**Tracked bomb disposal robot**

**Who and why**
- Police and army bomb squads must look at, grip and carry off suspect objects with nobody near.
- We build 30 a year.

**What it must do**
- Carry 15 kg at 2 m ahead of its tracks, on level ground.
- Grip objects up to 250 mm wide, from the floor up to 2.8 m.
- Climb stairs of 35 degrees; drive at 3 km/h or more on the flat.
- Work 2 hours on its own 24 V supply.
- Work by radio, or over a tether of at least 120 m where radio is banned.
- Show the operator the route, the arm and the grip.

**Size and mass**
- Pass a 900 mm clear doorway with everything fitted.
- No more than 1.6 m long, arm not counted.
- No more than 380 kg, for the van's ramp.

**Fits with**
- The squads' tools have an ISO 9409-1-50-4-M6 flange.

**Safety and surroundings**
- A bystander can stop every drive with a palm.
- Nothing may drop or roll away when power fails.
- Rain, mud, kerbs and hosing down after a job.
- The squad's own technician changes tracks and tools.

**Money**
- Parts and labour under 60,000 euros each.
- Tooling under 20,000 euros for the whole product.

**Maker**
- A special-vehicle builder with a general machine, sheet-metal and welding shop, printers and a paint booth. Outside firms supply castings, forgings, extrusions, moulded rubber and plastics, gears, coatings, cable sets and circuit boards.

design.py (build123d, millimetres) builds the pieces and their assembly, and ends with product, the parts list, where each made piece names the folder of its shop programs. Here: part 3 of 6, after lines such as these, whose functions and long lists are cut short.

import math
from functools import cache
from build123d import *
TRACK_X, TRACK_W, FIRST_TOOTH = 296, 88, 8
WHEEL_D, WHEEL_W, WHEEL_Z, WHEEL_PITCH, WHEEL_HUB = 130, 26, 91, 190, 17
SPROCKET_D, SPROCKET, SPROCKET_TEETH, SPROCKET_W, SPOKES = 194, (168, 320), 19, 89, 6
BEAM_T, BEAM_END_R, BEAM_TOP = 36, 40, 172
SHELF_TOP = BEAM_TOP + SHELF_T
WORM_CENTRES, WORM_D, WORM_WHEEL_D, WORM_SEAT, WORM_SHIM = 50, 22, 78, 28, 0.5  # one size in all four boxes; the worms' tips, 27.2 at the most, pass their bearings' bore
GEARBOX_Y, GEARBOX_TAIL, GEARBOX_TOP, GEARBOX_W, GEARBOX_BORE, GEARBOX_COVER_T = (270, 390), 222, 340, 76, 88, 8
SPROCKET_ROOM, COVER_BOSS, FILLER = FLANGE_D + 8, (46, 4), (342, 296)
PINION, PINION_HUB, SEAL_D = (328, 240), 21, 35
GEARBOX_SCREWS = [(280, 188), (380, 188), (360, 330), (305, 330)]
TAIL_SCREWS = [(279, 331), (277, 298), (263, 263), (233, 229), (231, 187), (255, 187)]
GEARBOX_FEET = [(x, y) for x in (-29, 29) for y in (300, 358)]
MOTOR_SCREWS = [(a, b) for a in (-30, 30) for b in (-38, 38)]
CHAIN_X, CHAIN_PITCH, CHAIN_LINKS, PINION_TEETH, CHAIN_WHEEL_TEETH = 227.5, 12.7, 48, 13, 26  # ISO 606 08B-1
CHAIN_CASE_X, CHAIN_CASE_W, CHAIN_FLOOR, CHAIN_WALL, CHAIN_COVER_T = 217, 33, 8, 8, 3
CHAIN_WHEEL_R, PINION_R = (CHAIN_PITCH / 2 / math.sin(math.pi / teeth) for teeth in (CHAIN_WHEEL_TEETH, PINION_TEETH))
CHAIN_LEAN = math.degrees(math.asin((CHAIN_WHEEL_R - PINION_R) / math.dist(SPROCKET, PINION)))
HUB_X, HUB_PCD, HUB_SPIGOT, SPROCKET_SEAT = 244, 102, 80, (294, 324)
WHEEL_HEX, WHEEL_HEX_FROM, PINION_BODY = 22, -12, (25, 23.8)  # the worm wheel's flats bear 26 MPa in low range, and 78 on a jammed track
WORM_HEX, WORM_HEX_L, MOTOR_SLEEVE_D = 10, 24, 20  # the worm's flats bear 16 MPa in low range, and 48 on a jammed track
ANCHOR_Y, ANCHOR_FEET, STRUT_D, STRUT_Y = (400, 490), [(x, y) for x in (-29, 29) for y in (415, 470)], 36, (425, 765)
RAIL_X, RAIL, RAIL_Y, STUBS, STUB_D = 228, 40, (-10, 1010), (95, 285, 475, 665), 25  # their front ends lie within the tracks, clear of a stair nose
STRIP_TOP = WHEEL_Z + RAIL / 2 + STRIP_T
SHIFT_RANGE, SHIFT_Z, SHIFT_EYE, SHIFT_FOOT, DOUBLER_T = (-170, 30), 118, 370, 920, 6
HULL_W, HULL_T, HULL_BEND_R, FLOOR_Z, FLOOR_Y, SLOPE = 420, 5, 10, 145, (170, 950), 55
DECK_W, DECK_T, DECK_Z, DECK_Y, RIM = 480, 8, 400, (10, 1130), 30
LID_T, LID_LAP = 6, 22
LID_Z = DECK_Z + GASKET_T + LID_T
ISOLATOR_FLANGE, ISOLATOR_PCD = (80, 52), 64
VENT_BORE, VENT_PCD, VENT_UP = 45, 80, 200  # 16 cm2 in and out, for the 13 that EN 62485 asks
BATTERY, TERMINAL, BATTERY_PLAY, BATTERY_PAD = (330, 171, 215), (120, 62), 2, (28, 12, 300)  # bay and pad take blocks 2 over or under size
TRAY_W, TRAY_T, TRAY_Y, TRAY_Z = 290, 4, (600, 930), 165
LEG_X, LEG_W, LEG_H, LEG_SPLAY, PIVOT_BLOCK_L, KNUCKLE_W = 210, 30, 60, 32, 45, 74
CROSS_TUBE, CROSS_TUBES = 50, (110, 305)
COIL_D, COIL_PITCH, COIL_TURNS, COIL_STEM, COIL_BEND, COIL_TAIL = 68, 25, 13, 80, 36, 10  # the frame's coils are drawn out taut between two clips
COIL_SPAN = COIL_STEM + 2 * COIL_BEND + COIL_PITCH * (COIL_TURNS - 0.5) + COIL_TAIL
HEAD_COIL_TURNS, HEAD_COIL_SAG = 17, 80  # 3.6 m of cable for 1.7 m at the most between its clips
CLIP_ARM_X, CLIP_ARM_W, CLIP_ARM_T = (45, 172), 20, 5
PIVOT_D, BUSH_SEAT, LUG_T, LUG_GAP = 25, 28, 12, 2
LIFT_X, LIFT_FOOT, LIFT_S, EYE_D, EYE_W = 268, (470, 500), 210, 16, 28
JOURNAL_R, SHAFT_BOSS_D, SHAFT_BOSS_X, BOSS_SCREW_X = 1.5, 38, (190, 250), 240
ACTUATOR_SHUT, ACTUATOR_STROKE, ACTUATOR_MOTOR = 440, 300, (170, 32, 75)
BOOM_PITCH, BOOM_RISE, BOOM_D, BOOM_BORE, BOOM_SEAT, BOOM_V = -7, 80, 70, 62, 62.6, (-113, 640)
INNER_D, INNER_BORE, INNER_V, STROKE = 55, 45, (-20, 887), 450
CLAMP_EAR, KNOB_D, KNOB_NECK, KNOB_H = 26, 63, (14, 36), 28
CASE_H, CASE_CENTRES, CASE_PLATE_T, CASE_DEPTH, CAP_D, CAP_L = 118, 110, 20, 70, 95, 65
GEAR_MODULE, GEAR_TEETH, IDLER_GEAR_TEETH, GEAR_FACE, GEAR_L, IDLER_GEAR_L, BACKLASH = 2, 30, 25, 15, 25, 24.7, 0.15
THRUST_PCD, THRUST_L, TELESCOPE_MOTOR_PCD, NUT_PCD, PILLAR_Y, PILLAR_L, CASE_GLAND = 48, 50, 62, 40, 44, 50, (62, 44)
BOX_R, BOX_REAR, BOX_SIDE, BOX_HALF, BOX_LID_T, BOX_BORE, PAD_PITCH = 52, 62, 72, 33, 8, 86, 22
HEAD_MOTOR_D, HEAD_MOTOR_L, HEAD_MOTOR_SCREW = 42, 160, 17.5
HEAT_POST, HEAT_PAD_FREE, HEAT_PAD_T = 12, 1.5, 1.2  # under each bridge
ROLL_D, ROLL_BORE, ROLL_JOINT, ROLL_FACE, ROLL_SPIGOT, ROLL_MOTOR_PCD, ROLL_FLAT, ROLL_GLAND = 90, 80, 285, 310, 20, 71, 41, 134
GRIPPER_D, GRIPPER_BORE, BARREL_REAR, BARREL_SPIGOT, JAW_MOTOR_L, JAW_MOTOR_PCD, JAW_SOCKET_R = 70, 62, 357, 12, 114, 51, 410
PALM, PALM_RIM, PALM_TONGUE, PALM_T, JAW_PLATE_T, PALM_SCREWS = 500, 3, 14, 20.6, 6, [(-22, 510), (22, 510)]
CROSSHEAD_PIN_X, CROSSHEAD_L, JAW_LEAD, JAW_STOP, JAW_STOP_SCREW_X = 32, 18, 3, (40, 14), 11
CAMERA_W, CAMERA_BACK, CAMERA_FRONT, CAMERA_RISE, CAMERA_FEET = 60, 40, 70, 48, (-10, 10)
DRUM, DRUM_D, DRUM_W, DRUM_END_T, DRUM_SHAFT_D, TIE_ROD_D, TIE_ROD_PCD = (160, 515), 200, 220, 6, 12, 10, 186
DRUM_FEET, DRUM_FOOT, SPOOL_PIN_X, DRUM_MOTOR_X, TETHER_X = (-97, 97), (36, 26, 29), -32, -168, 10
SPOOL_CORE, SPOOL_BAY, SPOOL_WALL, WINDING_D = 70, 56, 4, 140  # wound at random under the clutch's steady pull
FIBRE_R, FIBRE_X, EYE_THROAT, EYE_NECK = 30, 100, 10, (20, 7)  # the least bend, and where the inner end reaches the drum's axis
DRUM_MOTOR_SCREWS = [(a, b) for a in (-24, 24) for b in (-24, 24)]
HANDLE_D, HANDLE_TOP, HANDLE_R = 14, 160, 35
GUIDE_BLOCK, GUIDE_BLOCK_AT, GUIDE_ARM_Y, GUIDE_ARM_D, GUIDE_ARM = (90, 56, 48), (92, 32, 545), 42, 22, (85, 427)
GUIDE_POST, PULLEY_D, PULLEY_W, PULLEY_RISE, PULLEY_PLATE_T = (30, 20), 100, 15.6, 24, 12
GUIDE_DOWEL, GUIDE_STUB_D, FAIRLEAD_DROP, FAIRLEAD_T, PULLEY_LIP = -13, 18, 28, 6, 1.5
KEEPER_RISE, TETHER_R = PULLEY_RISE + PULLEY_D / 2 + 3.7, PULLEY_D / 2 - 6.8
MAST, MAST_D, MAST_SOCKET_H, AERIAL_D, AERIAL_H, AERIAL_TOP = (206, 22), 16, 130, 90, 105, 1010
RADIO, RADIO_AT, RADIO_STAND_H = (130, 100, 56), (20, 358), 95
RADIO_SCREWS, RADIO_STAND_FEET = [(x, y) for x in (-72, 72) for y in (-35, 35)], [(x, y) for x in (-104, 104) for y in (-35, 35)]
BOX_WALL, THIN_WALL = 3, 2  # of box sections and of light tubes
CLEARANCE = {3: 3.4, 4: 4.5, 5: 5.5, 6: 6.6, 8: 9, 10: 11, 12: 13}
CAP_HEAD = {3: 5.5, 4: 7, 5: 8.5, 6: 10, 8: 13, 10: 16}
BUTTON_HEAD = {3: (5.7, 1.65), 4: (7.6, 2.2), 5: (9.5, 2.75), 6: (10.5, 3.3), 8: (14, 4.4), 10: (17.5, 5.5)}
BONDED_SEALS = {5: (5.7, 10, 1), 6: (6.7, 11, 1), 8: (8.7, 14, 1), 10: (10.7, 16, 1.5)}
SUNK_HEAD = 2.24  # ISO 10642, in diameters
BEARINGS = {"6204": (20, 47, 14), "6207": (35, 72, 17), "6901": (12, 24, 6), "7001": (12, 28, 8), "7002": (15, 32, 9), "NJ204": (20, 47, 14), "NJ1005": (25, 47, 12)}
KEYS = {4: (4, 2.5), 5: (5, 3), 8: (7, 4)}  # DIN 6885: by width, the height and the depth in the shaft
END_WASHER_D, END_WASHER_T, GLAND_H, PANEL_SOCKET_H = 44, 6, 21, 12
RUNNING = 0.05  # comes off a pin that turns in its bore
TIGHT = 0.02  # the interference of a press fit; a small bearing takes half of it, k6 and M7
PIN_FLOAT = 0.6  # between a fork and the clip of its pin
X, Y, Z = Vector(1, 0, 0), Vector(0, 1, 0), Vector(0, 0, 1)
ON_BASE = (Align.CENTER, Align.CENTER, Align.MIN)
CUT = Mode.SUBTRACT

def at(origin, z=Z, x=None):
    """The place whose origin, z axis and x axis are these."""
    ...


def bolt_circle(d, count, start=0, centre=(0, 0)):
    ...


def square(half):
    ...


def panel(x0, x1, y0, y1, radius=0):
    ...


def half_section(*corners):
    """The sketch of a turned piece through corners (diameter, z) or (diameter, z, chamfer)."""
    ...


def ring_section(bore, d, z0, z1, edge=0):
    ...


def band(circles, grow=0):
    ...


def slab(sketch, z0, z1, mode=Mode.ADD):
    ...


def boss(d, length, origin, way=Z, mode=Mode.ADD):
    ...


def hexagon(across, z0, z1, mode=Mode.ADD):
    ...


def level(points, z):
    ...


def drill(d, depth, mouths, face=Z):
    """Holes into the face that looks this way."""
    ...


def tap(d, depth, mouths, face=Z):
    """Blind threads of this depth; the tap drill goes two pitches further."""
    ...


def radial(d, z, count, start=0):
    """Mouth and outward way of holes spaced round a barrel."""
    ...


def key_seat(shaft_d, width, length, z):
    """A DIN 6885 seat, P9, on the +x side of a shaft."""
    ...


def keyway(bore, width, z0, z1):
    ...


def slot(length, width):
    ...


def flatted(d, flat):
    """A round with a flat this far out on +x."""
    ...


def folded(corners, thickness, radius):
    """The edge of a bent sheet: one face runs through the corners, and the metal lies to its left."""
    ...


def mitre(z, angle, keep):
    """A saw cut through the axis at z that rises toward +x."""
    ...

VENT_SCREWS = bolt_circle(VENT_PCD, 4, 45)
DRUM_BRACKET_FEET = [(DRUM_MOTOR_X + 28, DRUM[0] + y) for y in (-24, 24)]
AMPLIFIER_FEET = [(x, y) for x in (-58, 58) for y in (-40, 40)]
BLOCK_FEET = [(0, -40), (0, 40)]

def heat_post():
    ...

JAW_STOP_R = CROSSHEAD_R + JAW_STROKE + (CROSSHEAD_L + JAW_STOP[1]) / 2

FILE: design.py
def make_tether_eye():
    """A trumpet that bends the fibre no tighter than it bears, from any side; its neck goes into a hole below z = 0."""
    neck_d, neck_l = EYE_NECK
    flare = lambda angle, wall=0: Vector(FIBRE_R + 2, EYE_THROAT) + Vector(wall - FIBRE_R, 0).rotate(Axis.Z, -angle)
    inlet = -math.degrees(math.asin((EYE_THROAT + neck_l) / FIBRE_R))
    with BuildPart() as eye:
        with BuildSketch(Plane.XZ):
            with BuildLine():
                ThreePointArc(flare(inlet), flare(0), flare(90))
                Polyline(flare(inlet), (neck_d / 2 - 0.1, -neck_l), (neck_d / 2 - 0.1, 0), (neck_d / 2 + 2, 0), (neck_d / 2 + 2, 26), flare(90, 3), flare(90))
            make_face()
        revolve()
    return eye.part


def make_tie_rod():
    with BuildPart() as rod:
        Cylinder(TIE_ROD_D / 2, DRUM_W)
        for side in (1, -1):
            tap(5, 12, [(0, 0, side * DRUM_W / 2)], Z * side)
    return rod.part


def make_spool():
    """The tether's inner end leaves along the core through the right flange, and sweeps into the hollow shaft's slot."""
    hub_d, flange_d, wall = 30, 168, SPOOL_WALL
    left, right = TETHER_X - SPOOL_BAY / 2 - wall, TETHER_X + SPOOL_BAY / 2 + wall
    with BuildPart() as spool:
        revolve(ring_section(DRUM_SHAFT_D + 0.4, hub_d, SPOOL_PIN_X - 10, right))
        for z in (left, right - wall):
            revolve(ring_section(hub_d, flange_d, z, z + wall))
        revolve(ring_section(SPOOL_CORE - 2 * wall, SPOOL_CORE, left, right))
        drill(12, right - left, level(bolt_circle(46, 4, 45), right))
        drill(4.4, hub_d, [(hub_d / 2, 0, SPOOL_PIN_X)], X)
        drill(6, wall, [(SPOOL_CORE / 2 + 3.5, 0, right)])
    return spool.part


def drum_shaft_blank():
    end = DRUM_W / 2 + DRUM_END_T
    with BuildPart() as blank:
        revolve(ring_section(0, DRUM_SHAFT_D + TIGHT / 2, DRUM_MOTOR_X - 34, end, 0.5))
        drill(6.5, end - FIBRE_X + 28, [(0, 0, end)])
    return blank.part


def make_drum_shaft():
    with BuildPart() as shaft:
        add(drum_shaft_blank())
        slab(panel(4.5, 10, -10, 10), DRUM_MOTOR_X - 40, DRUM_MOTOR_X + 2, CUT)
        drill(4, DRUM_SHAFT_D, [(DRUM_SHAFT_D / 2, 0, SPOOL_PIN_X)], X)
        extrude(Plane((0, 0, FIBRE_X - 16), x_dir=Z, z_dir=X) * slot(22, 5), DRUM_SHAFT_D, mode=CUT)
    return shaft.part


def make_drum_foot():
    w, _, h = DRUM_FOOT
    with BuildPart() as foot:
        Box(*DRUM_FOOT, align=ON_BASE)
        fillet(foot.edges().filter_by(Axis.Z), 3)
        drill(CLEARANCE[6], h, [(0, 0, h)])
        tap(6, 10, [(w / 2, 0, 20)], X)
    return foot.part


DRUM_BRACKET = [(0, DRUM[1] - LID_Z + 38), (0, 0), (42, 0)], 4, 6


def make_drum_motor_bracket():
    t, rise = DRUM_BRACKET[1], DRUM[1] - LID_Z
    with BuildPart() as bracket:
        extrude(Plane.XZ * folded(*DRUM_BRACKET), 38, both=True)
        fillet(bracket.edges().filter_by(Axis.X).group_by(Axis.Z)[-1], 10)
        drill(CLEARANCE[6], t, [(x - DRUM_MOTOR_X, y - DRUM[0], t) for x, y in DRUM_BRACKET_FEET])
        drill(CLEARANCE[5], t, [(t, a, rise + b) for a, b in DRUM_MOTOR_SCREWS], X)
        drill(26, t, [(t, 0, rise)], X)
    return bracket.part


HANDLE_X = DRUM_W / 2 + DRUM_END_T + HANDLE_D / 2
HANDLE = [(-HANDLE_X, 35), (-HANDLE_X, HANDLE_TOP), (HANDLE_X, HANDLE_TOP), (HANDLE_X, 35)]


def make_drum_handle():
    with BuildPart() as handle:
        with BuildLine(Plane.XZ):
            FilletPolyline(*HANDLE, radius=HANDLE_R)
        with BuildSketch(Plane((-HANDLE_X, 0, HANDLE[0][1]))):
            Circle(HANDLE_D / 2)
            Circle(HANDLE_D / 2 - THIN_WALL, mode=CUT)
        sweep()
        drill(CLEARANCE[5], 2 * HANDLE_X + HANDLE_D, [(HANDLE_X + HANDLE_D / 2, 0, up) for up in (50, 80)], X)
    return handle.part


FENDER, FENDER_D, FENDER_R = [(-26, 0), (30, 0), (30, 66), (100, 20)], 12, 18  # out from the ear, and up
HOOK, HOOK_R, HOOK_DROOP = [FENDER[0], (25, 0), (105, 50), (105, 160), (35, 160)], 40, 12  # out from the ear, and forward


def bent_rod(corners, radius):
    """Its first end is threaded M12."""
    with BuildPart() as rod:
        with BuildLine(Plane.XZ):
            FilletPolyline(*corners, radius=radius)
        with BuildSketch(Plane.YZ.offset(corners[0][0])):
            Circle(FENDER_D / 2)
        sweep()
        chamfer(rod.faces().filter_by(GeomType.PLANE).sort_by(Axis.X)[-1].edges(), 1)
    return rod.part


def make_tether_fender():
    """On the left ear, it keeps a slack tether off the track."""
    return bent_rod(FENDER, FENDER_R)


def make_tether_hook():
    """Its fellow on the right ear, which lies over the track."""
    return bent_rod(HOOK, HOOK_R)


GUIDE_WAY, GUIDE_ACROSS = Vector(1, 0, 1).normalized(), Vector(-1, 0, 1).normalized()
GUIDE_SEAT = Vector(GUIDE_BLOCK_AT) - GUIDE_ACROSS * (GUIDE_BLOCK[0] / 2)


def make_guide_post():
    height = GUIDE_SEAT.Z - DECK_Z
    with BuildPart() as post:
        Box(*GUIDE_POST, height + 20, align=ON_BASE)
        mitre(height, 45, Keep.BOTTOM)
        tap(8, 12, [Z * height], GUIDE_ACROSS)
        drill(8, 13, [Z * height + GUIDE_WAY * GUIDE_DOWEL], GUIDE_ACROSS)
    return post.part


def make_guide_block():
    """The guide arm's foot: its screw and dowel run along x, and the arm leaves along +y."""
    length, w, t = GUIDE_BLOCK
    with BuildPart() as block:
        slab(panel(-length / 2, length / 2, -w / 2, w / 2, 6), -t / 2, t / 2)
        drill(CLEARANCE[8], length, [(length / 2, 0, 0)], X)
        drill(14, 40, [(length / 2, 0, 0)], X)
        drill(8.1, 14, [(-length / 2, GUIDE_DOWEL, 0)], -X)
        drill(GUIDE_STUB_D, 20, [(0, w / 2, GUIDE_ARM_Y - GUIDE_BLOCK_AT[1])], Y)
    return block.part


def make_guide_sleeve():
    """z runs along the arm from the middle of the block."""
    face, end, stub, socket = GUIDE_BLOCK[1] / 2, GUIDE_ARM[0] + 40, GUIDE_STUB_D - RUNNING, GUIDE_ARM_D + 0.2
    with BuildPart() as sleeve:
        revolve(half_section((0, face - 17), (stub, face - 17, 1), (stub, face), (28, face, 1), (28, end, 1), (socket, end, 0.5), (socket, GUIDE_ARM[0]), (0, GUIDE_ARM[0])))
    return sleeve.part


def make_guide_arm():
    with BuildPart() as arm:
        revolve(ring_section(GUIDE_ARM_D - 2 * THIN_WALL, GUIDE_ARM_D, GUIDE_ARM[0], GUIDE_ARM[1] + GUIDE_ARM_D))
        mitre(GUIDE_ARM[1], 45, Keep.BOTTOM)
    return arm.part


def make_pulley_plate():
    """A pin in its top keeps the tether in the pulley's groove."""
    with BuildPart() as plate:
        slab(band([(-17, 3 - FAIRLEAD_DROP, 3), (17, 3 - FAIRLEAD_DROP, 3), (0, KEEPER_RISE, 9)]), 0, PULLEY_PLATE_T)
        drill(8, PULLEY_PLATE_T, [(0, PULLEY_RISE, PULLEY_PLATE_T)])
        drill(6, PULLEY_PLATE_T, [(0, KEEPER_RISE, PULLEY_PLATE_T)])
    return plate.part


FAIRLEAD = PULLEY_PLATE_T + 0.2 + PULLEY_W / 2, TETHER_R


def make_fairlead_plate():
    """Holds an eye under each edge of the pulley: the tether stays in the pulley's plane, whichever way it comes from the drum or trails away."""
    x, y = FAIRLEAD
    with BuildPart() as plate:
        slab(band([(3, -20, 3), (x, -y, 16), (x, y, 16), (3, 20, 3)]), -FAIRLEAD_T, 0)
        drill(EYE_NECK[0], FAIRLEAD_T, [(x, side * y, 0) for side in (1, -1)])
    return plate.part


def make_guide_pulley():
    groove_d, cheek = PULLEY_D - 16, 4.8
    with BuildPart() as pulley:
        revolve(half_section((10, 0, 0.5), (PULLEY_D, 0, 1.5), (PULLEY_D, cheek, PULLEY_LIP), (groove_d, cheek), (groove_d, PULLEY_W - cheek),
                             (PULLEY_D, PULLEY_W - cheek, PULLEY_LIP), (PULLEY_D, PULLEY_W, 1.5), (10, PULLEY_W, 0.5)))
    return pulley.part


def make_mast_socket():
    with BuildPart() as socket:
        revolve(half_section((0, 0), (24, 0, 1), (24, MAST_SOCKET_H, 1), (MAST_D + 0.2, MAST_SOCKET_H), (MAST_D + 0.2, MAST_SOCKET_H - 50), (0, MAST_SOCKET_H - 50)))
        drill(4, 6, [(0, -12, MAST_SOCKET_H - 15)], -Y)
    return socket.part

MAST_Z = DECK_Z + MAST_SOCKET_H - 50, AERIAL_TOP - AERIAL_H + 14


def make_mast():
    with BuildPart() as mast:
        boss(MAST_D, MAST_Z[1] - MAST_Z[0], (0, 0, 0))
    return mast.part


def make_aerial_base():
    with BuildPart() as base:
        revolve(half_section((MAST_D + 0.1, -6), (30, -6, 1), (30, 0), (AERIAL_D, 0, 2), (AERIAL_D, 6), (AERIAL_D - 6.4, 6), (AERIAL_D - 6.4, 20, 1), (0, 20), (0, 14), (MAST_D + 0.1, 14)))
        drill(10.5, 20, [(0, 26, 20)])
        tap(4, 9, level(bolt_circle(50, 2), 20))
        for mouth, face in radial(AERIAL_D - 6, 13, 3, 90 + 60):
            tap(4, 9, [mouth], face)
    return base.part


def make_aerial_housing():
    with BuildPart() as housing:
        boss(AERIAL_D, AERIAL_H - 6, (0, 0, 6))
        fillet(housing.edges().group_by(Axis.Z)[-1], 5)
        boss(AERIAL_D - 6, AERIAL_H - 9, (0, 0, 6), mode=CUT)
        for mouth, face in radial(AERIAL_D, 13, 3, 90 + 60):
            drill(CLEARANCE[4], 5, [mouth], face)
    return housing.part


RADIO_STAND = [(-114, 0), (-85, 0), (-85, RADIO_STAND_H - 3), (85, RADIO_STAND_H - 3), (85, 0), (114, 0)], 3, 4


def make_radio_stand():
    t = RADIO_STAND[1]
    with BuildPart() as stand:
        extrude(Plane.XZ * folded(*RADIO_STAND), RADIO[1] / 2, both=True)
        drill(CLEARANCE[5], t, level(RADIO_SCREWS, RADIO_STAND_H))
        drill(CLEARANCE[5], t, level(RADIO_STAND_FEET, t))
    return stand.part


# ================================================================ Standard parts


def make_screw(standard, d, length):
    """The head bears at z = 0, and the shank points to -z."""
    with BuildPart() as screw:
        if standard == "ISO4762":
            top = d
            revolve(half_section((0, -length), (d, -length), (d, 0), (CAP_HEAD[d], 0), (CAP_HEAD[d], top, d / 10), (0, top)))
        elif standard == "ISO7380":
            head, top = BUTTON_HEAD[d]
            revolve(half_section((0, -length), (d, -length), (d, 0), (head, 0), (head, top / 6), (0.8 * head, 0.7 * top), (0.52 * head, top), (0, top)))
        elif standard == "ISO10642":
            top = 0
            revolve(half_section((0, -length), (d, -length), (d, (1 - SUNK_HEAD) * d / 2), (SUNK_HEAD * d, 0), (0, 0)))
        else:
            top = 0
            boss(d, length, (0, 0, 0), -Z)
        hexagon(d * (0.75 if standard == "ISO4762" else 0.6), top - 0.4 * d, top, CUT)
    return screw.part


def make_nut(d, across, height, insert=0):
    with BuildPart() as nut:
        hexagon(across, 0, height)
        drill(d, height, [(0, 0, height)])
        if insert:
            revolve(half_section((d, height), (0.94 * across, height), (0.8 * across, height + insert), (d, height + insert)))
    return nut.part


def make_ring(bore, d, height, z=0):
    with BuildPart() as ring:
        revolve(ring_section(bore, d, z, z + height))
    return ring.part


def make_bearing_ring(size, inner):
    bore, d, width = BEARINGS[size]
    race = bore + 0.32 * (d - bore)
    return make_ring(bore, race, width) if inner else make_ring(race + 0.2, d, width)


def make_pivot_bush():
    with BuildPart() as bush:
        revolve(half_section((PIVOT_D, -10), (BUSH_SEAT + 2 * TIGHT, -10), (BUSH_SEAT + 2 * TIGHT, 0), (35, 0), (35, 1.5), (PIVOT_D, 1.5)))
    return bush.part


def make_key(width, length):
    with BuildPart() as key:
        slab(slot(length, width), 0, KEYS[width][0])
    return key.part


def make_clip(groove, d, thickness, mouth):
    with BuildPart() as clip:
        revolve(ring_section(groove, d, 0, thickness))
        slab(panel(0, d, -mouth / 2, mouth / 2), 0, thickness, CUT)
    return clip.part


def make_circlip():
    """DIN 471 20 x 1.2, sprung into its groove."""
    with BuildPart() as clip:
        with BuildSketch():
            with Locations((0, 0.5)):
                Circle(11.6)
            add(panel(-5.8, 5.8, -14, -6))
            Circle(13.5, mode=Mode.INTERSECT)
            Circle(9.5, mode=CUT)
            add(panel(-1.8, 1.8, -15, 0), mode=CUT)
        extrude(amount=1.2)
        drill(2, 1.2, [(x, -10.9, 1.2) for x in (-3.8, 3.8)])
    return clip.part


def make_shoulder_screw(d, length, thread, tail):
    head, top = d + 6, length + thread - 1
    with BuildPart() as screw:
        revolve(half_section((0, -tail), (thread, -tail), (thread, 0), (d - RUNNING, 0), (d - RUNNING, length), (head, length), (head, top, 0.8), (0, top)))
        hexagon(d / 2, top - 4, top, CUT)
    return screw.part


def make_standoff(d, across, length, tail):
    with BuildPart() as standoff:
        hexagon(across, 0, length)
        boss(d, tail, (0, 0, 0), -Z)
        drill(d, 2 * d, [(0, 0, length)])
    return standoff.part


def make_eye_bolt():
    with BuildPart() as bolt:
        boss(32, 17, (-8.5, 0, 0), X)
        boss(16, 110, (0, 0, 0), -Z)
        drill(EYE_D, 20, [(10, 0, 0)], X)
    return bolt.part


def make_rubber_mount():
    height = TRAY_Z - FLOOR_Z - HULL_T
    with BuildPart() as mount:
        boss(15, height, (0, 0, 0))
        boss(5, HULL_T, (0, 0, 0), -Z)
        drill(5, 8, [(0, 0, height)])
    return mount.part


def make_rivet_nut():
    with BuildPart() as nut:  # swollen in its hole, without the collar that folds behind the wall
        revolve(half_section((5, -12), (7, -12), (7, 0), (10, 0), (10, 1), (5.6, 1), (5.6, -6.5), (5, -6.5)))
    return nut.part


def make_vent():
    """Air passes under its hood, through four windows and a foam filter."""
    with BuildPart() as vent:
        revolve(half_section((VENT_BORE, 0), (90, 0), (90, 3), (49, 3), (49, 30), (67, 30), (67, 14), (70, 14), (70, 33, 1.5), (0, 33), (0, 30), (VENT_BORE, 30)))
        with Locations((0, 0, 22)):
            with PolarLocations(VENT_BORE / 2, 4):
                Box(8, 26, 16, mode=CUT)
        drill(CLEARANCE[4], 3, level(VENT_SCREWS, 3))
    return vent.part


def make_filler_plug():
    with BuildPart() as plug:  # it tightens on its tapered thread, which is drawn straight
        boss(16, GEARBOX_COVER_T, (0, 0, 0), -Z)
        hexagon(8, -4, 0, CUT)
    return plug.part


def make_gland(cable):
    """M16 x 1.5, its seal drawn closed on the cable."""
    with BuildPart() as gland:
        revolve(half_section((0, -6), (16, -6), (16, GLAND_H, 2), (0, GLAND_H)))
        hexagon(18, 0, 5)
        hexagon(18, 8, 16)
        drill(cable, GLAND_H + 6, [(0, 0, GLAND_H)])
        drill(11, 14, [(0, 0, -6)], -Z)
    return gland.part


CLIP_LOOP = (-13, 6.3)
CLIP_GRIP = Pos(CLIP_LOOP[0], 0, CLIP_LOOP[1])


def make_p_clip():
    x, z = CLIP_LOOP
    with BuildPart() as clip:
        slab(panel(x, 6, -6, 6, 2), 0, 1.8)
        boss(2 * z, 14, (x, -7, z + 0.05), Y)
        drill(8, 14, [(x, 7, z)], Y)
        drill(5.3, 2, [(0, 0, 2)])
    return clip.part


COIL_RISE = LEG_H / 2 + CLIP_ARM_T - CROSS_TUBE / 2 - 1
COIL_ENDS = Vector(0, -COIL_TAIL), Vector(0, COIL_SPAN + COIL_TAIL, COIL_RISE)


def make_coiled_lead():
    """The coil of a retractile cable of 8 mm. It lies along y, and its first clip is at the origin."""
    (start, finish), middle = COIL_ENDS, Vector(0, COIL_STEM + COIL_BEND, COIL_D / 2 + 5)
    half_turn = Plane(middle, x_dir=-X, z_dir=Y) * Edge.make_helix(COIL_PITCH, COIL_PITCH / 2, COIL_D / 2)
    coil = [Pos(0, k * COIL_PITCH / 2) * half_turn.rotate(Axis(middle, Y), 180 * k) for k in range(2 * COIL_TURNS - 1)]
    with BuildPart() as lead:
        with BuildLine():
            Line(start, Y * COIL_STEM)
            Spline(Y * COIL_STEM, coil[0] @ 0, tangents=[Y, coil[0] % 0])
            add(coil)
            Spline(coil[-1] @ 1, finish - Y * 2 * COIL_TAIL, tangents=[coil[-1] % 1, Y])
            Line(finish - Y * 2 * COIL_TAIL, finish)
        with BuildSketch(Plane.XZ.offset(COIL_TAIL)):
            Circle(4)
        sweep()
    return lead.part


def make_coiled_head_lead():
    """It hangs along y from the head's clip, at the origin, and sags round to its tail, which a clip holds on the lift frame."""
    far = HEAD_COIL_GRIPS[0].inverse() * HEAD_COIL_GRIPS[1]
    way, stem = heading(far, Y), spot(far, y=-COIL_TAIL)
    first, last = Y * (COIL_STEM + COIL_BEND), stem - way * (COIL_BEND + COIL_TAIL)
    corner = last - way * (last.Z / way.Z) - X * (last.X / 4)
    with BuildLine(mode=Mode.PRIVATE) as sag:
        FilletPolyline(first, corner, last, radius=HEAD_COIL_SAG)
    middle, across, steps = sag.wire(), (corner - first).cross(last - corner).normalized(), 12 * HEAD_COIL_TURNS
    wound = lambda k: middle @ (k / steps) + (across * (COIL_D / 2)).rotate(Axis((0, 0, 0), middle % (k / steps)), 30 * k)
    along = lambda k: (wound(min(k + 0.01, steps)) - wound(max(k - 0.01, 0))).normalized()
    half_turns = [Edge.make_spline([wound(k + step) for step in range(7)], [along(k), along(k + 6)]) for k in range(0, steps, 6)]
    run_in = [Edge.make_line(COIL_ENDS[0], Y * COIL_STEM), Edge.make_spline([Y * COIL_STEM, wound(0)], [Y, along(0)])]
    run_out = [Edge.make_spline([wound(steps), stem], [along(steps), way])]
    with BuildPart() as lead:
        with BuildSketch(Plane.XZ.offset(COIL_TAIL)):
            Circle(4)
        sweep(path=Wire(run_in + half_turns + run_out))
    return lead.part


TIE_MOUNT_H = 6


def make_tie_mount():
    """The cable lies along y."""
    with BuildPart() as mount:
        slab(panel(-12.5, 12.5, -12.5, 12.5, 2), 0, 2)
        slab(panel(-3, 3, -6, 6), 2, TIE_MOUNT_H)
        slab(panel(-3, 3, -3.5, 3.5), 2, TIE_MOUNT_H - 1.5, CUT)
    return mount.part


def make_jaw_socket():
    with BuildPart() as socket:
        boss(8, 11, (0, 0, -4))
        hexagon(10, 0, 3)
    return socket.part


def make_panel_socket():
    """M12, screwed into an M16 x 1.5 hole from inside with its tail and plug on it; its collar bears at z = 0."""
    with BuildPart() as socket:
        hexagon(18, -5, 0)
        revolve(half_section((0, 0), (16, 0), (16, PANEL_SOCKET_H, 1), (0, PANEL_SOCKET_H)))
    return socket.part


def make_clamp_knob():
    neck_d, neck_l = KNOB_NECK
    with BuildPart() as knob:
        revolve(half_section((0, -40), (8, -40), (8, 0), (neck_d, 0), (neck_d, neck_l - 8), (KNOB_D / 2, neck_l), (KNOB_D, neck_l + 4, 3), (KNOB_D, neck_l + KNOB_H, 7), (0, neck_l + KNOB_H)))
        drill(20, KNOB_H, level(bolt_circle(KNOB_D + 10, 7), neck_l + KNOB_H))
    return knob.part


def make_thermal_pad():
    with BuildPart() as pad:
        slab(heat_post(), 0, HEAT_PAD_FREE)
    return pad.part


def make_tube_plug():
    with BuildPart() as plug:  # its ribs are drawn pressed flat
        slab(panel(-RAIL / 2, RAIL / 2, -RAIL / 2, RAIL / 2, 6), 0, 5)
        slab(panel(3 - RAIL / 2, RAIL / 2 - 3, 3 - RAIL / 2, RAIL / 2 - 3, 3), -14, 0)
        slab(panel(5 - RAIL / 2, RAIL / 2 - 5, 5 - RAIL / 2, RAIL / 2 - 5, 1), -14, 0, CUT)
    return plug.part


def make_lashing_ring():
    with BuildPart() as ring:
        slab(panel(-46, 46, -13, 13, 4), 0, 3)
        slab(panel(-7, 7, -2, 12), 0, 11)
        with Locations((0, -11, 7)):
            Torus(16, 3)
        drill(CLEARANCE[6], 3, [(x, 0, 3) for x in (-34, 34)])
    return ring.part


def make_ring_bolt():
    with BuildPart() as bolt:
        revolve(half_section((0, -10), (6, -10), (6, 0), (14, 0), (14, 2), (10, 2), (10, 11, 2), (0, 11)))
        with Locations((0, -10, 6)):
            Torus(11, 2)
    return bolt.part


# ================================================================ Bought units


def chain_pins():
    """The rollers' centres as (y, z), from the top of the chain wheel toward the pinion."""
    big, small, lean = CHAIN_WHEEL_R, PINION_R, CHAIN_LEAN
    a, b = Vector(*SPROCKET), Vector(*PINION)
    upper, lower = ((b - a).normalized().rotate(Axis.Z, side * (90 - lean)) for side in (1, -1))
    on_pinion = PINION_TEETH * (0.5 - lean / 180)
    run = (CHAIN_LINKS - on_pinion - CHAIN_WHEEL_TEETH * (0.5 + lean / 180)) / 2
    between = lambda p, q, t: p + (q - p) * t
    pins = []
    for k in range(CHAIN_LINKS):
        if k < run:
            pins.append(between(a + upper * big, b + upper * small, k / run))
        elif k < run + on_pinion:
            pins.append(b + upper.rotate(Axis.Z, (run - k) * 360 / PINION_TEETH) * small)
        elif k < 2 * run + on_pinion:
            pins.append(between(b + lower * small, a + lower * big, (k - run - on_pinion) / run))
        else:
            pins.append(a + lower.rotate(Axis.Z, (2 * run + on_pinion - k) * 360 / CHAIN_WHEEL_TEETH) * big)
    return pins


def make_chain():
    pins = chain_pins()
    with BuildPart() as chain:  # inner and outer plates are drawn as one
        with BuildSketch(mode=Mode.PRIVATE) as plates:
            with Locations(*pins):
                Circle(5.9)
            with Locations(*[at((p + q) / 2, Z, q - p) for p, q in zip(pins, pins[1:] + pins[:1])]):
                Rectangle(CHAIN_PITCH, 9.4)
        slab(plates.sketch, 3.9, 7.3)
        slab(plates.sketch, -7.3, -3.9)
        with Locations(*pins):
            Cylinder(4.2, 7.8)
    return chain.part


def make_chain_sprocket(teeth, across, hub_d, hub_l):
    pcd = CHAIN_PITCH / math.sin(math.pi / teeth)
    with BuildPart() as sprocket:
        with BuildSketch():
            Circle(pcd / 2 + 2.6)
            with PolarLocations(pcd / 2, teeth):
                add(band([(0, 0, 4.35), (6, 0, 6.8)]), mode=CUT)
        extrude(amount=3.6, both=True)
        boss(hub_d, hub_l, (0, 0, 0))
        hexagon(across, -4, hub_l, CUT)
    return sprocket.part


WORM_END = WORM_SEAT + BEARINGS["7001"][2]


def worm_body():
    """Drawn at its pitch diameter."""
    for d, half in ((WORM_D, 20), (16, WORM_SEAT), (12 + TIGHT / 2, WORM_END)):
        Cylinder(d / 2, 2 * half)


def make_head_worm():
    """The motor's shaft plugs into its +z end."""
    with BuildPart() as worm:
        worm_body()
        slab(flatted(8.04, 3.02), WORM_END - 20, WORM_END, CUT)
    return worm.part


def make_track_worm():
    """Its solid, hardened +z end plugs into the hollow shaft of the motor's planetary head."""
    with BuildPart() as worm:
        worm_body()
        hexagon(WORM_HEX - 0.02, WORM_END, WORM_END + WORM_HEX_L)
    return worm.part


def make_track_motor_shaft():
    nose = WORM_END - BOX_REAR
    with BuildPart() as shaft:
        revolve(ring_section(0, MOTOR_SLEEVE_D, nose + 0.8, 19.8, 0.5))
        hexagon(WORM_HEX, nose, nose + WORM_HEX_L + 1, CUT)
    return shaft.part


def make_track_worm_wheel():
    """Its hub lies between the inner rings of the shaft's bearings."""
    half = GEARBOX_W / 2 - BEARINGS["6204"][2]
    with BuildPart() as wheel:
        revolve(ring_section(0, WORM_WHEEL_D - 0.4, -10, 10, 1))
        revolve(ring_section(0, 40, 2 - half, half - 2))
        revolve(ring_section(0, 28.5, -half, half))
        hexagon(WHEEL_HEX, -half, half, CUT)
        drill(PINION_BODY[0] + 0.5, half + WHEEL_HEX_FROM + 0.5, [(0, 0, -half)], -Z)
    return wheel.part


def make_worm_wheel(bore, key, hub_l):
    with BuildPart() as wheel:
        revolve(ring_section(bore, WORM_WHEEL_D - 0.4, -10, 10, 1))
        revolve(ring_section(bore, bore + 16, 2 - hub_l / 2, hub_l / 2 - 2))
        revolve(ring_section(bore, bore + 6.5, -hub_l / 2, hub_l / 2))
        keyway(bore, key, -hub_l, hub_l)
    return wheel.part


def motor_spigot(shaft_d=12):
    """It centres a motor in a worm box, and takes the thrust of the worm's outer bearing through a shim, which is picked for 0.02 of end play."""
    revolve(ring_section(22, BEARINGS["7001"][1] - RUNNING, WORM_END + WORM_SHIM - BOX_REAR, 0))
    drill(shaft_d + 0.2, 20, [(0, 0, 0)], -Z)


def make_head_motor_shaft():
    nose = WORM_END - BOX_REAR
    with BuildPart() as shaft:
        boss(12, 19 - nose, (0, 0, nose + 0.8))
        slab(flatted(8, 3), nose - 18, 0)
    return shaft.part


TRACK_MOTOR_LEAD = (30, -52, 195)


def make_track_motor():
    """Flange, two-speed head, motor, and the cap over brake and encoder; +y is up."""
    with BuildPart() as motor:
        slab(panel(-40, 40, -48, 48, 6), 0, 10)
        slab(panel(-44, 44, -50, 50, 8), 10, 100)
        for z in (72, 84):
            slab(panel(-46, 46, -30, 30, 2), z, z + 5)
        for a, b in MOTOR_SCREWS:
            slab(Pos(a * 1.45, b * 1.35) * panel(-21, 21, -21, 21, 7), 10, 100, CUT)
        revolve(half_section((0, 100), (84, 100), (84, 190), (88, 190), (88, 222, 4), (0, 222)))
        x, y, z = TRACK_MOTOR_LEAD
        slab(panel(-x, x, y - 10, 0, 4), z - 16, z + 16)
        drill(CLEARANCE[6], 10, level(MOTOR_SCREWS, 10))
        motor_spigot(MOTOR_SLEEVE_D)
    return motor.part


def make_head_motor():
    with BuildPart() as motor:
        slab(panel(-22, 22, -22, 22, 4), 0, 5)
        revolve(half_section((0, 5), (HEAD_MOTOR_D, 5), (HEAD_MOTOR_D, 52), (HEAD_MOTOR_D - 2, 52), (HEAD_MOTOR_D - 2, 114), (HEAD_MOTOR_D, 114), (HEAD_MOTOR_D, HEAD_MOTOR_L, 2), (0, HEAD_MOTOR_L)))
        drill(CLEARANCE[4], 5, level(square(HEAD_MOTOR_SCREW), 5))
        motor_spigot()
    return motor.part


def actuator_eye(way):
    boss(32, EYE_W - 0.4, (0.2 - EYE_W / 2, 0, 0), X)
    boss(27, 45, (0, 0, 0), way)
    with Locations(*[at((side * (EYE_W / 2 - 0.2), 0, 0), X * side) for side in (1, -1)]):
        CounterSinkHole(EYE_D / 2, EYE_D / 2 + JOURNAL_R, EYE_W, 90)


def make_actuator_case(hand):
    """The foot's eye is the origin; the motor lies across the worm housing, toward +x on a right-hand one."""
    reach, rise, along = ACTUATOR_MOTOR
    nose = ACTUATOR_SHUT - 28
    with BuildPart() as case:
        actuator_eye(Z)
        revolve(half_section((0, 40), (70, 40, 5), (70, 108, 2), (58, 108), (58, 124, 1), (50, 124), (50, nose - 18), (55, nose - 18), (55, nose, 3), (0, nose)))
        boss(38, 80, (-hand * 30, rise, along), X * hand)
        boss(62, reach - 44, (hand * 44, rise, along), X * hand)
        boss(66, 14, (hand * (reach - 14), rise, along), X * hand)
        boss(40, ACTUATOR_STROKE + 25, (0, 0, 70), mode=CUT)
        drill(27.1, 20, [(0, 0, nose)])
    return case.part


def make_actuator_rod():
    with BuildPart() as rod:
        actuator_eye(-Z)
        boss(27, ACTUATOR_SHUT - 100, (0, 0, -30), -Z)
        boss(39.9, 25, (0, 0, 70 - ACTUATOR_SHUT))
    return rod.part


SHIFT_SHUT, SHIFT_STROKE = SHIFT_FOOT - SHIFT_EYE + SHIFT_RANGE[0], SHIFT_RANGE[1] - SHIFT_RANGE[0]


def make_shift_case():
    """An in-line actuator; its foot is screwed up against the hull's floor, and the rod leaves toward -y."""
    with BuildPart() as case:
        slab(panel(-16, 16, -18, 14, 6), -14, FLOOR_Z - SHIFT_Z)
        boss(46, SHIFT_SHUT - 40, (0, -15, 0), -Y)
        boss(34, SHIFT_STROKE + 20, (0, -130, 0), -Y, CUT)
        drill(22.1, 20, [(0, 25 - SHIFT_SHUT, 0)], -Y)
        drill(10, 22, [(0, 0, FLOOR_Z - SHIFT_Z)])
    return case.part


SHIFT_TANG = -15, STRIP_TOP - SHIFT_Z


def make_shift_rod():
    """Its tang is screwed up against the cross bar, in the line of the push."""
    with BuildPart() as rod:
        slab(panel(-14, 14, -15, 24, 6), *SHIFT_TANG)
        boss(22, SHIFT_SHUT - 146, (0, 16, 0), Y)
        boss(33.9, 20, (0, SHIFT_SHUT - 130, 0), -Y)
        drill(10, SHIFT_TANG[1] - SHIFT_TANG[0], [(0, 0, SHIFT_TANG[1])])
    return rod.part


TELESCOPE_MOTOR_L = 232


def make_telescope_motor():
    """Its face is z = 0, and its shaft points to +z."""
    with BuildPart() as motor:
        revolve(half_section((20.2, 3), (39.95, 3), (39.95, 0), (80, 0), (80, -80), (78, -80), (78, -200), (80, -200), (80, -TELESCOPE_MOTOR_L, 5), (0, -TELESCOPE_MOTOR_L), (0, -20), (20.2, -20)))
        drill(6, 12, level(bolt_circle(TELESCOPE_MOTOR_PCD, 4, 45), 0))
    return motor.part


def make_telescope_motor_shaft():
    seat = CASE_PLATE_T + 0.5
    with BuildPart() as shaft:
        revolve(half_section((0, -19.8), (20, -19.8), (20, seat), (15, seat), (15, seat + GEAR_L - 0.5), (0, seat + GEAR_L - 0.5)))
        key_seat(15, 5, 20, seat + GEAR_L / 2)
        drill(6, 14, [(0, 0, seat + GEAR_L - 0.5)])
    return shaft.part


GEAR_V = BOOM_V[0] - CASE_PLATE_T - 0.5
ENCODER_V = BOOM_V[0] - CASE_PLATE_T - PILLAR_L - 3


def make_lead_screw():
    """Tr20 x 4, sold with its end machined; z is v."""
    shoulder, seat_end = BOOM_V[0] + THRUST_L, GEAR_V - GEAR_L + 0.5
    with BuildPart() as screw:
        revolve(half_section((0, seat_end - 14), (12, seat_end - 14), (12, seat_end), (15, seat_end), (15, shoulder), (20, shoulder), (20, STROKE + 10, 2), (0, STROKE + 10)))
        slab(flatted(6, 2.5), ENCODER_V - 12, seat_end)
        key_seat(15, 5, 20, GEAR_V - GEAR_L / 2)
    return screw.part


def make_lead_nut():
    with BuildPart() as nut:
        revolve(half_section((20.1, -10), (56, -10), (56, 0), (30, 0), (30, 35), (20.1, 35)))
        drill(CLEARANCE[5], 10, level(bolt_circle(NUT_PCD, 4), 0))
    return nut.part


def make_encoder():
    with BuildPart() as encoder:
        revolve(half_section((10.2, 0), (38, 0), (38, 44, 2), (0, 44), (0, 16.2), (10.2, 16.2)))
        drill(3, 7, level(bolt_circle(30, 2), 0), -Z)
    return encoder.part


def make_hollow_shaft(d, length, bore, flat):
    with BuildPart() as shaft:
        boss(d, length, (0, 0, 0))
        slab(flatted(bore + 0.04, flat + 0.02), 0, length, CUT)
    return shaft.part


def make_roll_motor():
    with BuildPart() as motor:
        revolve(half_section((39, 6), (46.95, 6), (46.95, 0), (79, 0), (79, -6), (62, -6), (62, -116, 2), (40, -116), (40, -143, 2), (0, -143), (0, -20), (16.2, -20), (16.2, 0), (39, 0)))
        drill(CLEARANCE[4], 6, level(bolt_circle(ROLL_MOTOR_PCD, 4), 0))
    return motor.part


def make_roll_motor_shaft():
    with BuildPart() as shaft:
        revolve(half_section((0, -19.8), (16, -19.8), (16, 2.4), (11.98, 2.4), (11.98, 32, 0.5), (0, 32)))
        slab(panel(0, 7.5, -1.99, 1.99), 6, 30)
    return shaft.part


def make_slip_ring():
    with BuildPart() as stator:
        revolve(half_section((36.2, 0), (81, 0), (81, 3), (56, 3), (56, 27, 1), (36.2, 27)))
        drill(CLEARANCE[4], 3, level(bolt_circle(74, 2), 3))
    return stator.part


def make_slip_ring_rotor():
    with BuildPart() as rotor:
        revolve(ring_section(25.2, 36, 0, 34))
        drill(4, 8, [(-18, 0, 30)], -X)
    return rotor.part


def make_jaw_motor():
    """The nose ahead of its flange holds the screw's thrust bearings."""
    with BuildPart() as motor:
        revolve(half_section((12.2, 11.5), (32 - RUNNING, 11.5, 0.5), (32 - RUNNING, 0), (60, 0), (60, -4), (42, -4), (42, -JAW_MOTOR_L, 2), (0, -JAW_MOTOR_L), (0, -15), (12.2, -15)))
        drill(CLEARANCE[4], 4, level(bolt_circle(JAW_MOTOR_PCD, 4), 0))
    return motor.part


JAW_SCREW_L = math.floor(JAW_STOP_R - JAW_STOP[1] / 2 - 0.3) - (PALM - BARREL_SPIGOT)


def make_jaw_screw():
    return make_ring(0, 12, JAW_SCREW_L + 14.8, -14.8)


def make_drum_motor():
    """Its face is z = 0; the motor stands up along +y."""
    with BuildPart() as motor:
        slab(panel(-38, 38, -42, 44, 14), -56, 0)
        boss(54, 70, (-8, 40, -28), Y)
        boss(44, 12, (-8, 110, -28), Y)
        drill(20.2, 40, [(0, 0, 0)])
        drill(5, 10, level(DRUM_MOTOR_SCREWS, 0))
    return motor.part


def make_rotary_joint():
    with BuildPart() as joint:
        slab(slot(56, 26), 0, 3)
        boss(22, 30, (0, 0, 0))
        drill(17, 1, [(0, 0, 0)], -Z)
        drill(6.6, 15, [(0, 0, 0)], -Z)
        drill(CLEARANCE[4], 3, level(bolt_circle(44, 2), 3))
    return joint.part


def make_camera():
    """Looks along +z from its pivot; an M12 socket is on its back."""
    half, face = CAMERA_W / 2, CAMERA_FRONT - 16
    with BuildPart() as camera:
        slab(panel(-half, half, -half, half, 10), -CAMERA_BACK, CAMERA_FRONT)
        chamfer(camera.edges().group_by(Axis.Z)[0], 3)
        slab(panel(2 - half, half - 2, -half - 10, half - 2, 8), face, CAMERA_FRONT, CUT)
        drill(36, 3, [(0, 0, face)])
        drill(7, 1, level(square(19), face))
        boss(12, 10, (0, 0, -CAMERA_BACK), -Z)
        for side in (1, -1):
            drill(6, 10, [(side * half, 0, 0)], X * side)
    return camera.part


def make_battery():
    length, w, h = BATTERY
    with BuildPart() as battery:
        slab(panel(-length / 2, length / 2, -w / 2, w / 2, 6), 0, h)
        for side in (1, -1):
            boss(18, 3, (side * TERMINAL[0], TERMINAL[1], h))
            boss(6, 15, (side * TERMINAL[0], TERMINAL[1], h))
    return battery.part


TERMINAL_FUSE = (-50, 14), (-20, 11), 20


def make_terminal_fuse():
    """An insulated box that bolts onto the battery's stud, with a screw clamp behind each of its two fuses."""
    across, along, height = TERMINAL_FUSE
    with BuildPart() as fuse:
        slab(panel(*across, *along, 4), 0, height)
        drill(6, 15, [(0, 0, 0)], -Z)
    return fuse.part


def make_terminal_cover():
    """A nut moulded into a hood; the lugs leave by its sides."""
    with BuildPart() as cover:
        revolve(half_section((18.4, 0), (21, 0), (21, 19, 2), (0, 19), (0, 16), (6, 16), (6, 7), (18.4, 7)))
        slab(panel(-12, 12, -6.5, 6.5), 2, 7, CUT)
        for side in (1, -1):
            slab(panel(side * 9 - 3.5, side * 9 + 3.5, -6.5, 6.5), 7, 16, CUT)
    return cover.part


def make_unit(size, flange, feet, screw, studs=(), sockets=(), fins=0):
    """A sealed box on a flange, with terminal studs (x, y, d) or fins on top, and sockets (point, way, d)."""
    w, length, h = size
    with BuildPart() as unit:
        slab(panel(-flange[0] / 2, flange[0] / 2, -flange[1] / 2, flange[1] / 2, 5), 0, 3)
        slab(panel(-w / 2, w / 2, -length / 2, length / 2, 5), 0, h)
        chamfer(unit.edges().group_by(Axis.Z)[-1], 2)
        for x, y, d in studs:
            boss(d, 16 if d == 6 else 10, (x, y, h))  # an M6 stud takes three lugs, washer and nut
        for point, way, d in sockets:
            boss(d, SOCKET_L, point, way)
        if fins:
            with Locations((0, 0, h)):
                with GridLocations(w / (fins + 2), 0, fins, 1):
                    Box(4, length, 6, mode=CUT)
        drill(CLEARANCE[screw], 3, level(feet, 3))
    return unit.part


AMPLIFIER_BODY, CONTACTOR_BODY, FUSE_BODY, SOCKET_L = (100, 100, 40), (46, 62, 58), (56, 62, 32), 8
AMPLIFIER_STUDS = {"B+": (-36, 20, 6), "B-": (-36, -20, 6), "Right A": (34, -34, 6), "Right B": (36, -4, 6), "Left A": (6, -34, 6), "Left B": (-16, -38, 6)}
AMPLIFIER_SOCKETS = [((36, 30, 40), Z, 12), ((6, 8, 40), Z, 12), ((-14, 36, 40), Z, 8)]
TRACK_FUSE = (20, 24)
CONTACTOR_STUDS = {"in": (0, -18, 6), "out": (0, 18, 6), "coil +": (-15, 0, 4), "coil -": (15, 0, 4)}
FUSE_STUDS = {"in": (-14, -20, 6), "out": (14, -20, 6), "stop": (-14, 0, 4), "boards in": (14, 20, 6), "boards out": (-14, 20, 6)}
RADIO_SOCKETS = [((0, 50, 32), Y, 12), ((65, -25, 36), X, 6), ((65, 20, 22), X, 9)]
ACCESSORY_SOCKET = ((0, 34, 37), Y, 12)


def make_traction_amplifier():
    return make_unit(AMPLIFIER_BODY, (130, 100), AMPLIFIER_FEET, 4, AMPLIFIER_STUDS.values(), AMPLIFIER_SOCKETS)


def make_track_fuse():
    """Screws onto one of the amplifier's motor studs, and takes the lead on its own."""
    w, h = TRACK_FUSE
    with BuildPart() as fuse:
        hexagon(w, 0, h)
        boss(6, 12, (0, 0, h))
        drill(6, 18, [(0, 0, 0)], -Z)
    return fuse.part


def make_contactor():
    return make_unit(CONTACTOR_BODY, (46, 94), BLOCK_FEET, 4, CONTACTOR_STUDS.values())


def make_fuse_block():
    return make_unit(FUSE_BODY, (56, 94), BLOCK_FEET, 4, FUSE_STUDS.values())


def make_radio():
    return make_unit(RADIO, (160, RADIO[1]), RADIO_SCREWS, 5, sockets=RADIO_SOCKETS, fins=9)


def make_accessory_box():
    return make_unit((64, 68, 62), (64, 98), bolt_circle(84, 2, 90), 5, [(x, y, 12) for x, y in square(16)], [ACCESSORY_SOCKET])


def make_isolator():
    with BuildPart() as isolator:
        slab(slot(*ISOLATOR_FLANGE), 0, 4)
        boss(43, 36, (0, 0, -24))
        slab(slot(48, 10), 12, 32)
        for side in (1, -1):
            boss(6, 12, (side * 12, 0, -24), -Z)
        drill(CLEARANCE[5], 4, level(bolt_circle(ISOLATOR_PCD, 2), 4))
    return isolator.part


def make_stop_button():
    with BuildPart() as button:
        revolve(half_section((0, -LID_T - 12), (22, -LID_T - 12), (22, 0), (30, 0), (30, 10), (24, 10), (24, 20), (40, 22), (40, 34, 5), (0, 34)))
    return button.part


def make_stop_contacts():
    with BuildPart() as block:
        slab(panel(-15, 15, -20, 20, 3), -42, 0)
        drill(22, 13, [(0, 0, 0)])
    return block.part


def make_charge_socket():
    with BuildPart() as socket:
        slab(panel(-24, 24, -17, 17, 3), 0, 16)
        slab(panel(-25, -8, -14, 14), 3, 13, CUT)
        drill(CLEARANCE[3], 16, level(bolt_circle(19, 2, 90), 16))
        drill(6, 3, level(bolt_circle(19, 2, 90), 16))
    return socket.part


def make_bulkhead():
    """A sealed feed-through with a moulded right-angle tail toward +x."""
    with BuildPart() as bulkhead:
        revolve(half_section((0, -12), (20, -12), (20, 0), (28, 0), (28, 28, 3), (0, 28)))
        boss(18, 32, (0, 0, 16), X)
    return bulkhead.part


def make_aerial():
    with BuildPart() as aerial:
        revolve(half_section((0, 0), (66, 0), (66, 3), (26, 3), (26, 72, 3), (0, 72)))
        boss(10, 24, (0, 26, 0), -Z)
        drill(CLEARANCE[4], 3, level(bolt_circle(50, 2), 3))
    return aerial.part


# ================================================================ Putting it together
#
# Screws without a lock nut go in with medium thread lock, which also seals those in the walls of hull and boxes.
# Gearboxes, chain cases and the end case are greased and closed on flange sealant; deep-groove bearings are 2RS.

PLACES, BODIES, JOINS, JOINTS, COUPLES, LOOPS, STOPS, SPRINGS, DRIVES, STANDARD = {}, {"chassis": []}, [], [], [], [], [], [], [], {}
SCREWS = {"Cap": "ISO4762", "Button": "ISO7380", "Sunk": "ISO10642", "Set": "ISO4026"}
SIDE_ON = Plane.YZ.location


def listed(vector, digits=3):
    return [round(value, digits) + 0 for value in Vector(vector)]


def spot(place, x=0, y=0, z=0):
    return (place * Pos(x, y, z)).position


def heading(place, way=Z):
    return spot(place, *Vector(way)) - place.position


class Stage:
    """A sub-assembly: each call places copies, gives them to a body and adds a step to the order."""

    def __init__(self, name, body):
        self.name, self.body, self.steps = name, body, []

    def copy(self, piece, place, body=None):
        PLACES.setdefault(piece, []).append(place)
        name = f"{piece}-{len(PLACES[piece])}"
        BODIES.setdefault(body or self.body, []).append(name)
        return name

    def step(self, names, way, travel):
        how = way if isinstance(way, dict) else {"from": listed(way, 6), "travel": travel}
        self.steps.append({"put": names, **(how if any("put" in step for step in self.steps) else {})})

    def put(self, piece, place, way=None, travel=100, body=None, **joins):
        """It comes down its own z axis unless a way is given; joins are kind=copy or kind=[copies]."""
        name = self.copy(piece, place, body)
        self.step([name], heading(place) if way is None else way, travel)
        JOINS.extend([name, other, kind] for kind, others in joins.items() for other in ([others] if isinstance(others, str) else others))
        return name

    def unit(self, way, *parts, travel=100):
        """The parts (piece, place, body) of one bought unit."""
        names = [self.copy(*part) for part in parts]
        self.step(names, way, travel)
        return names

    def fit(self, stage, way, travel=100):
        self.steps.append({"group": stage.name, "steps": stage.steps})
        self.step(["@" + stage.name], way, travel)

    def screw(self, head, d, length, places, body=None, aside=None):
        """Screws that can't come straight down their axis are brought in from aside."""
        piece = f"{head} screw M{d}x{length}"
        STANDARD[piece] = f"{SCREWS[head]} M{d}x{length}"
        names, ways = [self.copy(piece, place, body) for place in places], [listed(heading(place), 6) for place in places]
        for way in dict.fromkeys(map(tuple, ways)):
            how = way if aside is None else {"path": [listed(Vector(way) * (length + 30)), listed(aside)]}
            self.step([name for name, own in zip(names, ways) if tuple(own) == way], how, length + 5)
        return names

    def bearing(self, size, place, seat, turning, way=None, travel=100, join="press"):
        """Gives the inner ring."""
        outer, inner = self.unit(heading(place) if way is None else way, (f"Bearing {size} outer", place), (f"Bearing {size} inner", place, turning), travel=travel)
        STANDARD.update({f"Bearing {size} {ring}": f"BEARING {size}" for ring in ("outer", "inner")})
        JOINS.append([outer, seat, join])
        return inner

    def key(self, shaft, place, d, width, length, z, body=None):
        self.put(f"Key A {width}x{length}", place * at((d / 2 - KEYS[width][1], 0, z), X, Z), travel=8, body=body, press=shaft)

    def gasket(self, piece, face, screws, stop="Gasket stop"):
        self.put(piece, face, travel=20)
        self.unit(heading(face), *[(stop, place) for place in on(face, screws)], travel=20)

    def sealed_screws(self, d, length, places, aside=None):
        way = heading(places[0])
        self.unit(way if aside is None else {"path": [listed(way * (length + 30)), listed(aside)]}, *[(f"Bonded seal M{d}", place) for place in places], travel=20)
        self.screw("Button", d, length, [place * Pos(0, 0, BONDED_SEALS[d][2]) for place in places], aside=aside)

    def end_washer(self, place, body=None, length=20):
        self.put("End washer", place, travel=20, body=body)
        self.screw("Sunk", 8, length, [place * Pos(0, 0, END_WASHER_T)], body)

    def clip(self, seat, screw=10):
        clip = self.put("P-clip", seat, travel=20)
        self.screw("Button", 5, screw, [seat * Pos(0, 0, 1.8)])
        return clip

    def coil(self, piece, seat, clips):
        # The clips are bent round its stems before their screws go in
        return self.put(piece, seat * CLIP_GRIP, {"in_place": "threaded"}, clamp=clips)

    def pin(self, piece, clip, place, grip, body=None, sunk=False):
        """A clip that lies in a sunk panel is lowered into it beside the pin."""
        self.put(piece, place, travel=grip + 10, body=body)
        aside = heading(place, -X)
        way = {"path": [listed(aside * 15), listed(heading(place, -Z) * 20)]} if sunk else aside
        self.put(clip, place * Pos(0, 0, -grip - PIN_FLOAT - 0.02) * Rot(180, 0, 0), way, 15, body)


def on(place, points, z=0, way=Z):
    return [place * at((x, y, z), way) for x, y in points]


def around(place, d, z, count, start=0):
    return [place * at(mouth, face) for mouth, face in radial(d, z, count, start)]


def pressed(shaft, rings):
    JOINS.extend([ring, shaft, "press"] for ring in rings)


def joint(name, parent, point, axis, limits=None, kind="hinge", moves=None, **words):
    JOINTS.append({"name": name, "type": kind, "on": parent, "moves": moves or name, "at": listed(point), "axis": listed(axis, 6), **({"range": list(limits)} if limits else {}), **words})


def drive(name, motor, rated, peak, speed):
    """Every drive holds without power, by its brake, worm or screw."""
    DRIVES.append({"joint": name, "by": motor, "rated": rated, "peak": peak, "speed": speed, "brake": True})

def wheel_pair(stage, piece, name, centre, seat):
    """The axle lines the bearings up while their retaining compound cures."""
    width = BEARINGS["6204"][2]
    rings = [stage.bearing("6204", at(centre, -X) * Pos(0, 0, BEAM_T / 2 - width), seat, name, travel=20, join="glue")]
    stage.put("Axle spacer", at(centre, X) * Pos(0, 0, width - BEAM_T / 2), travel=30, body=name)
    rings.append(stage.bearing("6204", at(centre, X) * Pos(0, 0, BEAM_T / 2 - width), seat, name, travel=20, join="glue"))
    stage.put("Wheel axle", at(centre, X), body=name, press=rings)
    for way in (X, -X):
        hub = at(centre, way) * Pos(0, 0, BEAM_T / 2)
        wheel = stage.put(piece, hub, travel=30, body=name)
        stage.put("Wheel cap", hub * Pos(0, 0, WHEEL_HUB), travel=15, body=name)
        stage.screw("Button", 10, 16, [hub * Pos(0, 0, WHEEL_HUB + 2.5)], name)
    joint(name, "chassis", centre, -X)
    return wheel


def fit_worm(stage, piece, axis, box, rotor):
    """Its bearings are pressed on at the bench; the box is warmed to 90 C, so their outer rings slide home with no force on the balls."""
    cartridge, out = Stage(f"{rotor} and bearings", stage.body), heading(axis)
    worm = cartridge.put(piece, axis, body=rotor)
    pressed(worm, [cartridge.bearing("7001", axis * Pos(0, 0, z), box, rotor, way, 40) for z, way in ((-WORM_END, -out), (WORM_SEAT, out))])
    stage.fit(cartridge, out, 120)
    return worm


def track_gearbox(side, hand):
    """The worm box and the strut's anchor on their shelf."""
    box, out, middle = Stage(f"{hand} gearbox", "chassis"), X * side, Pos(side * TRACK_X, 0, 0) * SIDE_ON
    axis, worm_axis = at((side * TRACK_X, *PINION), out, PINION_CORNER), at((side * TRACK_X, PINION[0], PINION[1] + WORM_CENTRES), Y, -X)
    pinion, rotor = f"{hand} pinion", f"{hand} rotor"
    body = box.put("Gearbox body", middle)
    worm = fit_worm(box, "Track worm", worm_axis, body, rotor)
    covers, rings = {}, []
    for face, piece in ((1, "Right gearbox cover"), (-1, "Left gearbox cover")):
        covers[face] = Stage(f"{hand} {piece.lower()}", "chassis")
        cover = covers[face].put(piece, middle * Pos(0, 0, face * GEARBOX_W / 2))
        rings.append(covers[face].bearing("6204", middle * at((*PINION, face * GEARBOX_W / 2), -Z * face), cover, pinion))
    core = Stage(f"{hand} pinion shaft", pinion)
    shaft = core.put("Pinion shaft", axis, press=rings)
    wheel = core.put("Track worm wheel", axis)
    box.fit(core, out, 150)  # with both covers off, the wheel has room to roll into mesh
    box.fit(covers[-side], -out)
    box.fit(covers[side], out)
    box.screw("Button", 8, 20, on(middle, GEARBOX_SCREWS, side * (GEARBOX_W / 2 + GEARBOX_COVER_T), Z * side))
    for face in (1, -1):
        outside = face * (GEARBOX_W / 2 + GEARBOX_COVER_T)
        box.screw("Sunk", 4, 16, on(middle, TAIL_SCREWS, outside, Z * face))
        box.put("Filler plug", middle * at((*FILLER, outside), Z * face), travel=20)
    box.put("Gearbox end cap", axis * Pos(0, 0, GEARBOX_W / 2 + 1 + COVER_BOSS[1]), press=covers[side].steps[0]["put"])
    box.put("Pinion seal", axis * at((0, 0, -GEARBOX_W / 2 - 1), -Z), press=covers[-side].steps[0]["put"])
    box.put("Worm shim", worm_axis * Pos(0, 0, WORM_SEAT + BEARINGS["7001"][2]))
    shelf = Pos(side * TRACK_X, 0, BEAM_TOP)
    box.put("Beam shelf", shelf, -Z)
    box.put("Strut anchor", at((side * TRACK_X, ANCHOR_Y[0], SHELF_TOP), Y, -X), Z)
    box.screw("Cap", 8, 20, on(shelf, GEARBOX_FEET + ANCHOR_FEET, 0, -Z))
    joint(pinion, "chassis", axis.position, -X)
    joint(rotor, "chassis", worm_axis.position, Y)
    COUPLES.append({"follows": rotor, "drive": pinion, "ratio": 15, "between": [worm, wheel], "unit": True})
    return box, axis, worm_axis


def sprocket_hub(side, hand, axis):
    stage, track = Stage(f"{hand} chain case", "chassis"), f"{hand} track"
    stage.put(f"{hand.title()} chain case", Pos(side * CHAIN_CASE_X, 0, 0) * SIDE_ON)
    square_on = at(axis.position, X * side)
    hub = stage.put("Sprocket hub", square_on)
    stage.screw("Cap", 6, 16, on(square_on, bolt_circle(HUB_PCD, 6), 14))
    spindle = Stage(f"{hand} sprocket shaft and bearing", "chassis")
    shaft = spindle.put("Sprocket shaft", axis, body=track)
    pressed(shaft, [spindle.bearing("6207", axis * Pos(0, 0, 23), hub, track, -X * side)])
    stage.fit(spindle, X * side)  # the hub is warmed to 90 C, so the outer ring slides home with no force on the balls
    pressed(shaft, [stage.bearing("6207", axis, hub, track, -X * side)])  # by both rings at once, with the shaft's outer end on the anvil
    stage.put("Hub seal", axis * Pos(0, 0, 41), press=hub)
    return stage
